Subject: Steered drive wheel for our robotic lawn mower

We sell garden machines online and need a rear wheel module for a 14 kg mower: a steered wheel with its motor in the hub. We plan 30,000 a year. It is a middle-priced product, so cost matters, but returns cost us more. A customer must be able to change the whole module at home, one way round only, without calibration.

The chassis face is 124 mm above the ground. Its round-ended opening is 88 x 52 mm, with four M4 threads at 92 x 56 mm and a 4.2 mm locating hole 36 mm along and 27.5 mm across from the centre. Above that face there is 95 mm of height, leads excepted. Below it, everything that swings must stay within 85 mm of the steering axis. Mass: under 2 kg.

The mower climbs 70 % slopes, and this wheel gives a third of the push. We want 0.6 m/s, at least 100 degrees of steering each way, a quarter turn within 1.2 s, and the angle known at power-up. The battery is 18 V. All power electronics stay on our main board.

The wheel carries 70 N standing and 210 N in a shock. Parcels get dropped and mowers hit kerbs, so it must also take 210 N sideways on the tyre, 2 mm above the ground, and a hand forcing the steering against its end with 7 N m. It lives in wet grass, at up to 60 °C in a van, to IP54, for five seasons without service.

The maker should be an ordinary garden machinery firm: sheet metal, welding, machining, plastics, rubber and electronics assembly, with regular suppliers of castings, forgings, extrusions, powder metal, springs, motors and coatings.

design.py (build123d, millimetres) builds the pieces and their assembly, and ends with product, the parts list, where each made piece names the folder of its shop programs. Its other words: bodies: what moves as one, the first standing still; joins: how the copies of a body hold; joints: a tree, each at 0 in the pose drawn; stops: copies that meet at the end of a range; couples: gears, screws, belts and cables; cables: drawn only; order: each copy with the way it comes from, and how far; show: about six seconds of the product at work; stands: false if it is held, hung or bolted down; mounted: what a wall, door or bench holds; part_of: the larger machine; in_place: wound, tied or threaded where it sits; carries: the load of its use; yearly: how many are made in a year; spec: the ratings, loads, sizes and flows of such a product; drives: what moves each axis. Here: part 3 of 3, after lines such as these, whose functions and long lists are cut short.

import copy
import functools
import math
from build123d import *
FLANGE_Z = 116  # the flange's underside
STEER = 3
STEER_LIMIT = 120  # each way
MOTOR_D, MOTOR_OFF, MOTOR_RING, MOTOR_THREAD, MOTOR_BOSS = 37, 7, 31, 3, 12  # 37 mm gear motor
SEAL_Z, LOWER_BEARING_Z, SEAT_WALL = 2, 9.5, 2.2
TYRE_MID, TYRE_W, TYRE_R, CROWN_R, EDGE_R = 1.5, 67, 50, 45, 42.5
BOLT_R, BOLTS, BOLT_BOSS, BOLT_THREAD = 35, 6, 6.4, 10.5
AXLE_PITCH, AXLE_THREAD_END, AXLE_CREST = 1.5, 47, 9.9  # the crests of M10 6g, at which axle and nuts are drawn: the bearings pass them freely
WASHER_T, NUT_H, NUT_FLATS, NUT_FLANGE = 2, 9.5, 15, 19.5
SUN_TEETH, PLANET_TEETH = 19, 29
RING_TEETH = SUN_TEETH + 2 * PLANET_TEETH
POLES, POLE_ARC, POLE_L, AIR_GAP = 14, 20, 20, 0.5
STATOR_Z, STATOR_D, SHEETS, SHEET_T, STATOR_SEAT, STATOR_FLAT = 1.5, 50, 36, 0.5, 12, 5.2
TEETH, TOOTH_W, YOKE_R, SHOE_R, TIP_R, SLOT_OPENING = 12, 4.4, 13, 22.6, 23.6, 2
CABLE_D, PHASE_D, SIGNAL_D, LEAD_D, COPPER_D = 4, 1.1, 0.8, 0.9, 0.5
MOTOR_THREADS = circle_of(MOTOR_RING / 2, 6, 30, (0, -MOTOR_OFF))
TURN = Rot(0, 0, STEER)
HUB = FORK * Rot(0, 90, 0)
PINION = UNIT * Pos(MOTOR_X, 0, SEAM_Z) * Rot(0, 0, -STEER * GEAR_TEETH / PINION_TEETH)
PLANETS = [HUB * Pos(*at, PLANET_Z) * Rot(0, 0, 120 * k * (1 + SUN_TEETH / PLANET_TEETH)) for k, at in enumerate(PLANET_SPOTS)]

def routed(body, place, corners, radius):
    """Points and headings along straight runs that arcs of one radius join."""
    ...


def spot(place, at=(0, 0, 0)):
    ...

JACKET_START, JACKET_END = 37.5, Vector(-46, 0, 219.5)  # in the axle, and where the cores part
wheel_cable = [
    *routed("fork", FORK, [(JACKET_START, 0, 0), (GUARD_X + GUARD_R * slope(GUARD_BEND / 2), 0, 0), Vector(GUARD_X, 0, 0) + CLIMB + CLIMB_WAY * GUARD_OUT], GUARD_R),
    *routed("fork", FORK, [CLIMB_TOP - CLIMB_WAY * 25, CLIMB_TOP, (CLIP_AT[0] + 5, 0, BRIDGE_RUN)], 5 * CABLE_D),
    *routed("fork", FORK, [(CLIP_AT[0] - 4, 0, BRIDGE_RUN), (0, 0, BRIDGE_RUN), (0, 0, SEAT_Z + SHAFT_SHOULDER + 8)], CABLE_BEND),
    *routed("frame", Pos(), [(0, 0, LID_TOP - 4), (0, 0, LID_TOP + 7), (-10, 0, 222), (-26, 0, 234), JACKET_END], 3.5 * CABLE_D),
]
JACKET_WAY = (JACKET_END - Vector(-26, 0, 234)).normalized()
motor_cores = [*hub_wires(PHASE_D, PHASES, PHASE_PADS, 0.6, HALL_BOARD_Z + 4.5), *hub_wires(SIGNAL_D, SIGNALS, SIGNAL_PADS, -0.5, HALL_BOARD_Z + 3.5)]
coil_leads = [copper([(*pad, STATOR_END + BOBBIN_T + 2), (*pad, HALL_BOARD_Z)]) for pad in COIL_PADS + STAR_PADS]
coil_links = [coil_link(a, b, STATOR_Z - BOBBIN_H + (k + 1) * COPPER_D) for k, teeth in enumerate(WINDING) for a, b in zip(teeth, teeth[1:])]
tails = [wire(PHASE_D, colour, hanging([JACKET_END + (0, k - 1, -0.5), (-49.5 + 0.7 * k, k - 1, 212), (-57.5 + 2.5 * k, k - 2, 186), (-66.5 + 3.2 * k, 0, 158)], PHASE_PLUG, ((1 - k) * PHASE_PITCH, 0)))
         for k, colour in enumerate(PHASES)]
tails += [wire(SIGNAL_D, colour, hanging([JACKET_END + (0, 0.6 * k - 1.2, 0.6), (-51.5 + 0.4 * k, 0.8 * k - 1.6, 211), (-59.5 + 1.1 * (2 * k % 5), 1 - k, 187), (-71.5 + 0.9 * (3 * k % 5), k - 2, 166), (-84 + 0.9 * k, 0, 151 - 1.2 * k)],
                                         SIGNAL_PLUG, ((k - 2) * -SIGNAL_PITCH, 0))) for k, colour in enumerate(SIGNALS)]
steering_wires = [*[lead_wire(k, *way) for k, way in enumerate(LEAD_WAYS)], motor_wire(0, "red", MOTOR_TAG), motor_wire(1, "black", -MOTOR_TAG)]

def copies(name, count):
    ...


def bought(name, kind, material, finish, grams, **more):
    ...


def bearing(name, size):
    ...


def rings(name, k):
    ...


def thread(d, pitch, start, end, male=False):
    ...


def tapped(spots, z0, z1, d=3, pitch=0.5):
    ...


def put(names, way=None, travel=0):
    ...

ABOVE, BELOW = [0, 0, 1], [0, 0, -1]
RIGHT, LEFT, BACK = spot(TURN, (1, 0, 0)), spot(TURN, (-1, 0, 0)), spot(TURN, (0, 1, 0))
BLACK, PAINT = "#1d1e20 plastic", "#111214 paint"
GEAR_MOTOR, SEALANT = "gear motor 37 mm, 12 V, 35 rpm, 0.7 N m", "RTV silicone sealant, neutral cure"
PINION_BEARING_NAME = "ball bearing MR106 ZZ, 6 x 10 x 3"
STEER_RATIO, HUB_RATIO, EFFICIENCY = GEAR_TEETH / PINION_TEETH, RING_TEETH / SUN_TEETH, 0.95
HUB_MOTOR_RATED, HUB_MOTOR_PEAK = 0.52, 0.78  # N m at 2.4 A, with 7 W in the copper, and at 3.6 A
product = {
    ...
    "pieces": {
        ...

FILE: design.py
        **bought("Steering motor", GEAR_MOTOR, "steel", "zinc steel", 163, threads=tapped(MOTOR_THREADS, 0, -MOTOR_THREAD)),
        **bought("Steering motor shaft", GEAR_MOTOR, "steel", "steel", 7),
        **bought("Coil", "enamelled copper wire 0.5, 41 turns", "copper", "copper", 4.1),  # the wire is bought, and wound on the stator here
        **bought("Pole magnet", "arc magnet N42SH, 55 x 51 x 20, 20 degrees", "neodymium magnet", "nickel", 2.7),
        **bought("Angle magnet", "ring magnet 20 x 10 x 4, magnetised across, neodymium N42", "neodymium magnet", "nickel", 7.1),
        **bought("Hall latch", "bipolar Hall latch DRV5013AD, 5 V, TO-92 flat", "epoxy", "black plastic", 0.1),
        **bearing("Steering bearing", 6001), **bearing("Wheel bearing", 6000), **bearing("Rotor bearing", 6800), **bearing("Planet bearing", 625),
        **bought("Pinion bearing outer", PINION_BEARING_NAME, "bearing steel 100Cr6", "bright steel", 0.55), **bought("Pinion bearing inner", PINION_BEARING_NAME, "bearing steel 100Cr6", "bright steel", 0.2),
        **bought("Steering seal", "rotary shaft seal 14 x 30 x 7, type AS, nbr", "rubber NBR", "black rubber", 7.2),
        **bought("Wheel seal", "rotary shaft seal 10 x 18 x 4, type AS, nbr", "rubber NBR", "black rubber", 1.6),
        **bought("Lid seal", "rotary shaft seal 10 x 16 x 4, type AS, nbr", "rubber NBR", "black rubber", 1.2),
        **bought("Lid O-ring", "O-ring 65 x 1.5, nbr", "rubber NBR", "black rubber", 0.5),
        **bought("Bottom O-ring", "O-ring 67 x 1.5, nbr", "rubber NBR", "black rubber", 0.5),
        **bought("Hub O-ring", "O-ring 74 x 1.5, nbr", "rubber NBR", "black rubber", 0.5),
        **bought("Shaft sealant", SEALANT, "silicone", "grey rubber", 0.45), **bought("Axle sealant", SEALANT, "silicone", "grey rubber", 0.1),
        **bought("Window sealant", SEALANT, "silicone", "grey rubber", 0.1),
        **bought("Lead sealant", "polyurethane sealant", "polyurethane rubber", "black rubber", 0.02),  # it also fills the gaps between the six wires
        **bought("Grommet", "rubber grommet for a 6 mm hole, 6 x 3.5, 1.5 mm panel", "rubber", "black rubber", 0.24, flexible=True),
        **bought("Steering wave washer", "wave spring washer for bearing 6001, 27.6 x 23 x 0.3, 40 N", "spring steel", "bright steel", 0.43, flexible=True),
        **bought("Wheel shim", "shim ring 10 x 16 x 0.5, steel, DIN 988", "steel strip, cold rolled", "steel", 0.48),
        **bought("Vent", "capped membrane vent for a 6 mm hole, adhesive flange, IP67", "PA6", BLACK, 0.6),
        **bought("Cable guard", "spring cable guard 5.4 x 0.6, stainless", "stainless steel 304", "stainless steel", 1.3, flexible=True),
        **bought("Cable sleeve", "heat-shrink sleeve 12/4, adhesive lined", "polyolefin rubber", "black rubber", 0.8),
        **bought("Phase plug", "latching plug, 3 ways, 7 A", "PA6", "#e2dccd plastic", 2.4),
        **bought("Signal plug", "keyed wire-to-board plug, 5 ways, 2.5 pitch", "PA6", "#d8d6cf plastic", 0.8),
        **bought("Steering plug", "latching plug, 6 ways, 3.0 pitch, 5 A", "PA6", "#e2dccd plastic", 1.9),
        **bought("Board plug", "Pico-Lock plug, 6 ways, 1.5 pitch, 3 A", "PA6", "black plastic", 0.15),
        **bought("Motor plug", "Pico-Lock plug, 2 ways, 1.5 pitch, 3 A", "PA6", "black plastic", 0.07),
        # the axle nuts take 6 N m, the fork screws 2 N m; they and all M3 screws in metal threads are set in thread locker, which has no piece of its own
        **bought("Axle nut", "flange nut M10, narrow flange, class 8, zinc plated", "steel, class 8", "zinc steel", 10, threads=[thread(AXLE_CREST, AXLE_PITCH, (0, 0, 0), (0, 0, NUT_H))]),
        **bought("Gear circlip", "shaft circlip DIN 471 12 x 1, groove 11.5 x 1.1", "spring steel", "blackened steel", 0.5, flexible=True),
        **bought("Carrier circlip", "flat wire snap ring SW 10 for shafts, 1.3 x 1, groove 9.6 x 1.1", "spring steel", "blackened steel", 0.33, flexible=True),
        **bought("Key", "parallel key DIN6885 A 3 x 3 x 8, steel C45", "steel C45", "bright steel", 0.52),
        "Axle washer": {"bought": "ISO7089 M10", "finish": "zinc steel"},
        "Insert": {"bought": "INSERT M3x5"},
        "Motor screw": {"bought": "ISO7045 M3x6"},
        "Motor washer": {"bought": "ISO7089 M3"},  # it spares the deck, and keeps the screw's tip out of the gears
        "Clip screw": {"bought": "ISO7045 M3x6", "material": "stainless steel 304", "finish": "stainless steel"},
        "Rotor screw": {"bought": "ISO7045 M3x5"},
        "Board screw": {"bought": "TAPPING 2.2x6.5"},
        "Fork screw": {"bought": "ISO10642 M4x10", "material": "stainless steel 304", "finish": "stainless steel"},
        "Fork dowel": {"bought": "ISO2338 3x8", "material": "stainless steel 304", "finish": "stainless steel"},
        # the O-ring in the groove under each sealing screw's head is part of the screw
        **bought("Housing screw", "sealing screw M3 x 8, pan head, with O-ring, A2", "stainless steel 304", "blackened steel", 0.8, threads=[thread(3, 0.5, (0, 0, 0), (0, 0, -8), True)]),
        **bought("Hub screw", "sealing screw M3 x 30, countersunk, with O-ring, A2", "stainless steel 304", "blackened steel", 1.6, threads=[thread(3, 0.5, (0, 0, -12), (0, 0, -30), True)]),
    },
    "bodies": {
        "frame": ["Housing-1"],
        "fork": ["Fork-1", "Steering shaft-1", "Collar-1", "Shaft sealant-1", "Steering gear-1", "Gear circlip-1", "Angle magnet-1", *copies("Steering bearing inner", 2), *copies("Fork screw", 4), *copies("Fork dowel", 2),
                 "Cable clip-1", "Clip screw-1", "Axle-1", *copies("Thrust washer", 2), *copies("Axle washer", 2), *copies("Axle nut", 2), "Axle sealant-1", "Window sealant-1", "Cable guard-1", "Cable sleeve-1",
                 *copies("Lamination", SHEETS), *copies("Slot insulator", 2), *copies("Coil", TEETH), *copies("Hall latch", 3), "Hall board-1", *copies("Rotor bearing inner", 2),
                 *copies("Wheel bearing inner", 2), "Wheel shim-1", "Carrier circlip-1", "Key-1", "Carrier-1", *copies("Planet pin", 3), *copies("Planet bearing inner", 3)],
        "wheel": ["Hub shell-1", "Hub cover-1", "Tyre-1", "Ring gear-1", "Hub O-ring-1", *copies("Hub screw", BOLTS), *copies("Wheel bearing outer", 2), *copies("Wheel seal", 2)],
        "rotor": ["Rotor cup-1", "Sun hub-1", *copies("Rotor screw", 3), "Magnet cage-1", *copies("Pole magnet", POLES), *copies("Rotor bearing outer", 2)],
        **{f"planet {k}": [f"Planet-{k}", f"Planet bearing outer-{k}"] for k in (1, 2, 3)},
        "pinion": ["Pinion-1", "Steering motor shaft-1", "Pinion bearing inner-1"],
    },
    "joins": [
        *[[name, "Housing-1", "press"] for name in copies("Insert", 5)],  # knurled, and melted in hot
        ["Flange gasket-1", "Housing-1", "glue"], ["Vent-1", "Lid-1", "glue"], ["Lead sealant-1", "Grommet-1", "glue"],
        ["Lid seal-1", "Lid-1", "press"], ["Pinion bearing outer-1", "Lid-1", "press"],
        *[[name, "Angle board-1", "glue"] for name in ("Board plug-1", "Motor plug-1")],
        ["Steering bearing outer-1", "Bottom cover-1", "press"], ["Steering seal-1", "Bottom cover-1", "press"],
        *[[name, "Steering shaft-1", "press"] for name in (*copies("Steering bearing inner", 2), *copies("Fork dowel", 2))],
        ["Collar-1", "Steering shaft-1", "rests"], ["Angle magnet-1", "Steering shaft-1", "glue"], ["Shaft sealant-1", "Steering shaft-1", "glue"],
        ["Pinion-1", "Steering motor shaft-1", "glue"], ["Steering gear-1", "Steering shaft-1", "glue"],  # the flats carry the torque, and retaining compound fills their play
        ["Axle sealant-1", "Axle-1", "glue"], ["Window sealant-1", "Axle-1", "glue"], ["Cable guard-1", "Axle-1", "glue"], ["Cable sleeve-1", "Cable guard-1", "glue"],
        *[[name, "Axle-1", "press"] for name in copies("Lamination", SHEETS)],
        *[[name, "Axle-1", "glue"] for name in copies("Rotor bearing inner", 2)],  # they slide onto retaining compound, so no force passes their balls
        *[[f"Lamination-{k}", f"Lamination-{k + 1}", "glue"] for k in range(1, SHEETS)],  # baked together by the strip's varnish
        *[[name, f"Slot insulator-{k}", "tie"] for name in copies("Coil", TEETH) for k in (1, 2)],  # wound over slot paper, which has no piece of its own
        ["Slot insulator-1", f"Lamination-{SHEETS}", "glue"], ["Slot insulator-2", "Lamination-1", "glue"],  # by the winding's varnish
        ["Hall board-1", "Slot insulator-2", "glue"],
        *[[name, "Hall board-1", "solder"] for name in copies("Hall latch", 3)],
        *[[name, "Rotor cup-1", "glue"] for name in ("Magnet cage-1", *copies("Pole magnet", POLES))],
        *[[name, "Sun hub-1", "press"] for name in copies("Rotor bearing outer", 2)],  # a light fit, with retaining compound
        *[[f"Planet-{k}", f"Planet bearing outer-{k}", "overmould"] for k in (1, 2, 3)],
        *[[f"Planet pin-{k}", other, "press"] for k in (1, 2, 3) for other in ("Carrier-1", f"Planet bearing inner-{k}")],
        ["Wheel bearing outer-1", "Hub cover-1", "press"], ["Wheel bearing outer-2", "Hub shell-1", "press"],  # a light fit, with retaining compound against creep
        ["Wheel seal-1", "Hub cover-1", "press"], ["Wheel seal-2", "Hub shell-1", "press"], ["Tyre-1", "Hub shell-1", "glue"],
    ],
    "joints": [
        {"name": "steer", "type": "hinge", "on": "frame", "moves": "fork", "at": [0, 0, FLANGE_Z + LOWER_BEARING_Z], "axis": ABOVE, "range": [-STEER_LIMIT - STEER, STEER_LIMIT - STEER]},
        {"name": "wheel", "type": "hinge", "on": "fork", "moves": "wheel", "at": spot(HUB), "axis": RIGHT},
        {"name": "rotor", "type": "hinge", "on": "fork", "moves": "rotor", "at": spot(HUB), "axis": RIGHT},
        *[{"name": f"planet {k + 1}", "type": "hinge", "on": "fork", "moves": f"planet {k + 1}", "at": spot(place), "axis": RIGHT} for k, place in enumerate(PLANETS)],
        {"name": "pinion", "type": "hinge", "on": "frame", "moves": "pinion", "at": spot(PINION), "axis": ABOVE},
    ],
    "stops": [{"joint": "steer", "at": side * STEER_LIMIT - STEER, "between": ["Steering gear-1", "Housing-1"]} for side in (1, -1)],
    "couples": [
        {"follows": "pinion", "drive": "steer", "ratio": -STEER_RATIO, "between": ["Pinion-1", "Steering gear-1"]},
        *[{"follows": f"planet {k}", "drive": "wheel", "ratio": RING_TEETH / PLANET_TEETH, "between": [f"Planet-{k}", "Ring gear-1"]} for k in (1, 2, 3)],
        {"follows": "rotor", "drive": "planet 1", "ratio": -PLANET_TEETH / SUN_TEETH, "between": ["Sun hub-1", "Planet-1"]},
    ],
    "drives": [
        {"joint": "steer", "by": ["Steering motor-1", "Steering motor shaft-1"], "rated": round(0.7 * STEER_RATIO * EFFICIENCY, 2), "peak": 3, "speed": round(35 * 6 / STEER_RATIO), "brake": False},
        {"joint": "wheel", "by": ["Coil-1", "Pole magnet-1"], "rated": round(HUB_MOTOR_RATED * HUB_RATIO * EFFICIENCY, 2), "peak": round(HUB_MOTOR_PEAK * HUB_RATIO * EFFICIENCY, 1), "speed": 810, "brake": False},
    ],

    # Rails, all from the mower's main board, which has the battery's fuse, and whose stop button and lift sensor cut both drivers:
    #   18 V battery, three-phase bridge, 2.4 A rated and held to 3.6 A: phase plug, three cores of 0.35 mm2, Hall board, four coils a phase, star point on the board
    #   18 V battery, H bridge held to 12 V and 1.4 A: steering plug, two wires of 0.2 mm2, angle board, motor plug, motor tags
    #   5 V, 15 mA: signal plug, Hall board; three Hall signals come back to the bridge's inputs
    #   3.3 V, 15 mA: steering plug, angle board; the angle comes back as a pulse width to a timer input, and a lost magnet to a digital input
    # There is no brake: the bridges short their motors.
    # The wheel cable is potted in the shaft's foot and gripped nowhere above it: it turns with the shaft, and hangs loose in the mower. The steering's
    # turn spreads over 150 mm of free jacket and 100 mm of loose cores, which are far softer and take most of it.
    "cables": [
        {"d": CABLE_D, "finish": "black rubber", "through": wheel_cable},
        {"d": CABLE_D + 1.3, "finish": "black rubber", "through": routed("frame", Pos(), [JACKET_END - JACKET_WAY * 17, JACKET_END], 0)},  # heat-shrink where the cores part
        *motor_cores, *coil_leads, *coil_links, *tails, *steering_wires,
    ],
    "order": [
        put("Housing-1"), put(copies("Insert", 3), ABOVE, 8), put(["Insert-4", "Insert-5"], BELOW, 50),
        put(["Steering motor-1", "Steering motor shaft-1"], BELOW, 92), put(copies("Motor washer", 4), ABOVE, 20), put(copies("Motor screw", 4), ABOVE, 25),
        {"group": "bottom", "steps": [put("Bottom cover-1"), put(rings("Steering bearing", 1), BELOW, 20), put("Steering seal-1", BELOW, 12), put("Bottom O-ring-1", ABOVE, 44)]},
        put("@bottom", BELOW, 48), put(["Housing screw-4", "Housing screw-5"], BELOW, 52),
        # the shaft goes in bare: a sleeve through the upper seat backs the lower bearing's inner ring, and the shaft's foot stands on the anvil while the upper bearing is pressed on
        {"group": "shaft", "steps": [put("Steering shaft-1"), put(copies("Fork dowel", 2), BELOW, 8), put("Collar-1", ABOVE, 104)]},
        put("@shaft", BELOW, 96), put("Steering wave washer-1", ABOVE, 36), put(rings("Steering bearing", 2), ABOVE, 34),
        # the steering gears' teeth and the lips of the shaft's seals get 1 g of the same grease, which has no piece of its own
        put("Steering gear-1", ABOVE, 26), put("Gear circlip-1", ABOVE, 16), put("Angle magnet-1", ABOVE, 14), put("Pinion-1", ABOVE, 17),
        # a jig holds the shaft straight ahead by its dowels while that zero, and the trim for the magnet's field, are written into the sensor's memory through the board's test pads
        put("Angle board-1", ABOVE, 9), put(copies("Board screw", 2), ABOVE, 12),
        put("Motor plug-1", [0, -1, 0], 5), put("Board plug-1", [1, 0, 0], 5), put("Lid O-ring-1", ABOVE, 28),
        {"group": "lid", "steps": [put("Lid-1"), put(rings("Pinion bearing", 1), BELOW, 24), put(["Lid seal-1", "Grommet-1", "Vent-1"], ABOVE, 7), {"put": ["Lead sealant-1"], "in_place": "poured"}]},
        put("@lid", ABOVE, 30), put(copies("Housing screw", 3), ABOVE, 14), put("Flange gasket-1", ABOVE, 90),
        {"group": "fork", "steps": [put("Fork-1"), put("Cable clip-1", ABOVE, 12), put("Clip screw-1", ABOVE, 12)]},
        put("@fork", BELOW, 8), put(copies("Fork screw", 4), BELOW, 14),
        {"group": "wheel", "steps": [
            put("Axle-1"), {"group": "stack", "steps": [put("Lamination-1"), *[put(name, LEFT, 3) for name in copies("Lamination", SHEETS)[1:]]]}, put("@stack", LEFT, 85),
            put("Slot insulator-1", LEFT, 72), put("Slot insulator-2", RIGHT, 55),
            {"put": copies("Coil", TEETH), "in_place": "wound"},
            {"group": "sensors", "steps": [put("Hall board-1"), put(copies("Hall latch", 3), LEFT, 9)]}, put("@sensors", RIGHT, 52),
            {"put": ["Axle sealant-1", "Window sealant-1"], "in_place": "poured"},
            {"group": "rotor", "steps": [put("Sun hub-1"), put(rings("Rotor bearing", 1), RIGHT, 12), put(rings("Rotor bearing", 2), RIGHT, 8), put("Rotor cup-1", RIGHT, 12),
                                         put(copies("Rotor screw", 3), RIGHT, 34), put("Magnet cage-1", RIGHT, 30), put(copies("Pole magnet", POLES), RIGHT, 24)]},
            put("@rotor", LEFT, 88), put("Carrier circlip-1", LEFT, 48), put("Key-1", BACK, 8),
            {"group": "carrier", "steps": [put("Carrier-1"), *[step for k in (1, 2, 3) for step in (
                {"group": f"planet {k}", "steps": [put(rings("Planet bearing", k)), put(f"Planet-{k}", RIGHT, 8)]}, put(f"@planet {k}", RIGHT, 10), put(f"Planet pin-{k}", RIGHT, 14))]]},
            put("@carrier", LEFT, 56),
            {"group": "shell", "steps": [put("Hub shell-1"), put(rings("Wheel bearing", 2), LEFT, 76), put("Tyre-1", RIGHT, 78)]},
            # sun, planets and ring are packed with 4 g of lithium PAO grease, NLGI 2, for life; it has no piece of its own
            put("@shell", RIGHT, 102), put("Ring gear-1", LEFT, 56), put("Wheel shim-1", LEFT, 38),
            {"group": "cover", "steps": [put("Hub cover-1"), put(rings("Wheel bearing", 1), RIGHT, 22), put("Hub O-ring-1", RIGHT, 15)]},
            put("@cover", LEFT, 48), put(copies("Hub screw", BOLTS), LEFT, 34),
            # the seals go on last, greased, over a thin thimble that covers thread and flats; a dab of grease keeps each thrust washer on its shoulder
            put("Wheel seal-1", LEFT, 28), put("Wheel seal-2", RIGHT, 29), put("Thrust washer-1", LEFT, 22), put("Thrust washer-2", RIGHT, 24),
        ]},
        put("@wheel", BELOW, 66),
        put("Axle washer-1", LEFT, 16), put("Axle nut-1", LEFT, 14), put("Axle washer-2", RIGHT, 18), put("Axle nut-2", RIGHT, 16),
        # the cable's free end is fed under the clip and drawn up the shaft by a wire; a needle in the collar's notch then pots it
        put("Cable guard-1", RIGHT, 8), {"put": ["Cable sleeve-1"], "in_place": "threaded"}, {"put": ["Shaft sealant-1"], "in_place": "poured"},
        # the plugs go on last, since they pass neither the shaft's bore nor the grommet; in service the module is changed whole
        put(["Phase plug-1", "Signal plug-1", "Steering plug-1"], [0, -1, 0], 20),
    ],
    "show": [
        {"move": {"wheel": 360}, "seconds": 1.2, "steady": True},
        {"move": {"steer": 87, "wheel": 720}, "seconds": 1.4},
        {"move": {"steer": -93, "wheel": 1260}, "seconds": 2.2},
        {"move": {"steer": 0, "wheel": 1620}, "seconds": 1.3},
    ],
    "carries": [{"on": ["Tyre-1"], "newtons": 210, "way": ABOVE}],  # three times the mower's standing load on this wheel
    "spec": {
        "grams": 1740, "volts": 18, "ip": 54,
        "loads": [{"joint": "wheel", "newton_metres": 3}, {"joint": "steer", "newton_metres": 7},  # the hub motor's peak; a hand turns the fork against its stop
                  {"on": "Tyre-1", "newtons": 210, "way": LEFT, "at": spot(TURN, (TYRE_MID, 0, 2))}],  # a knock from the side
    },
}
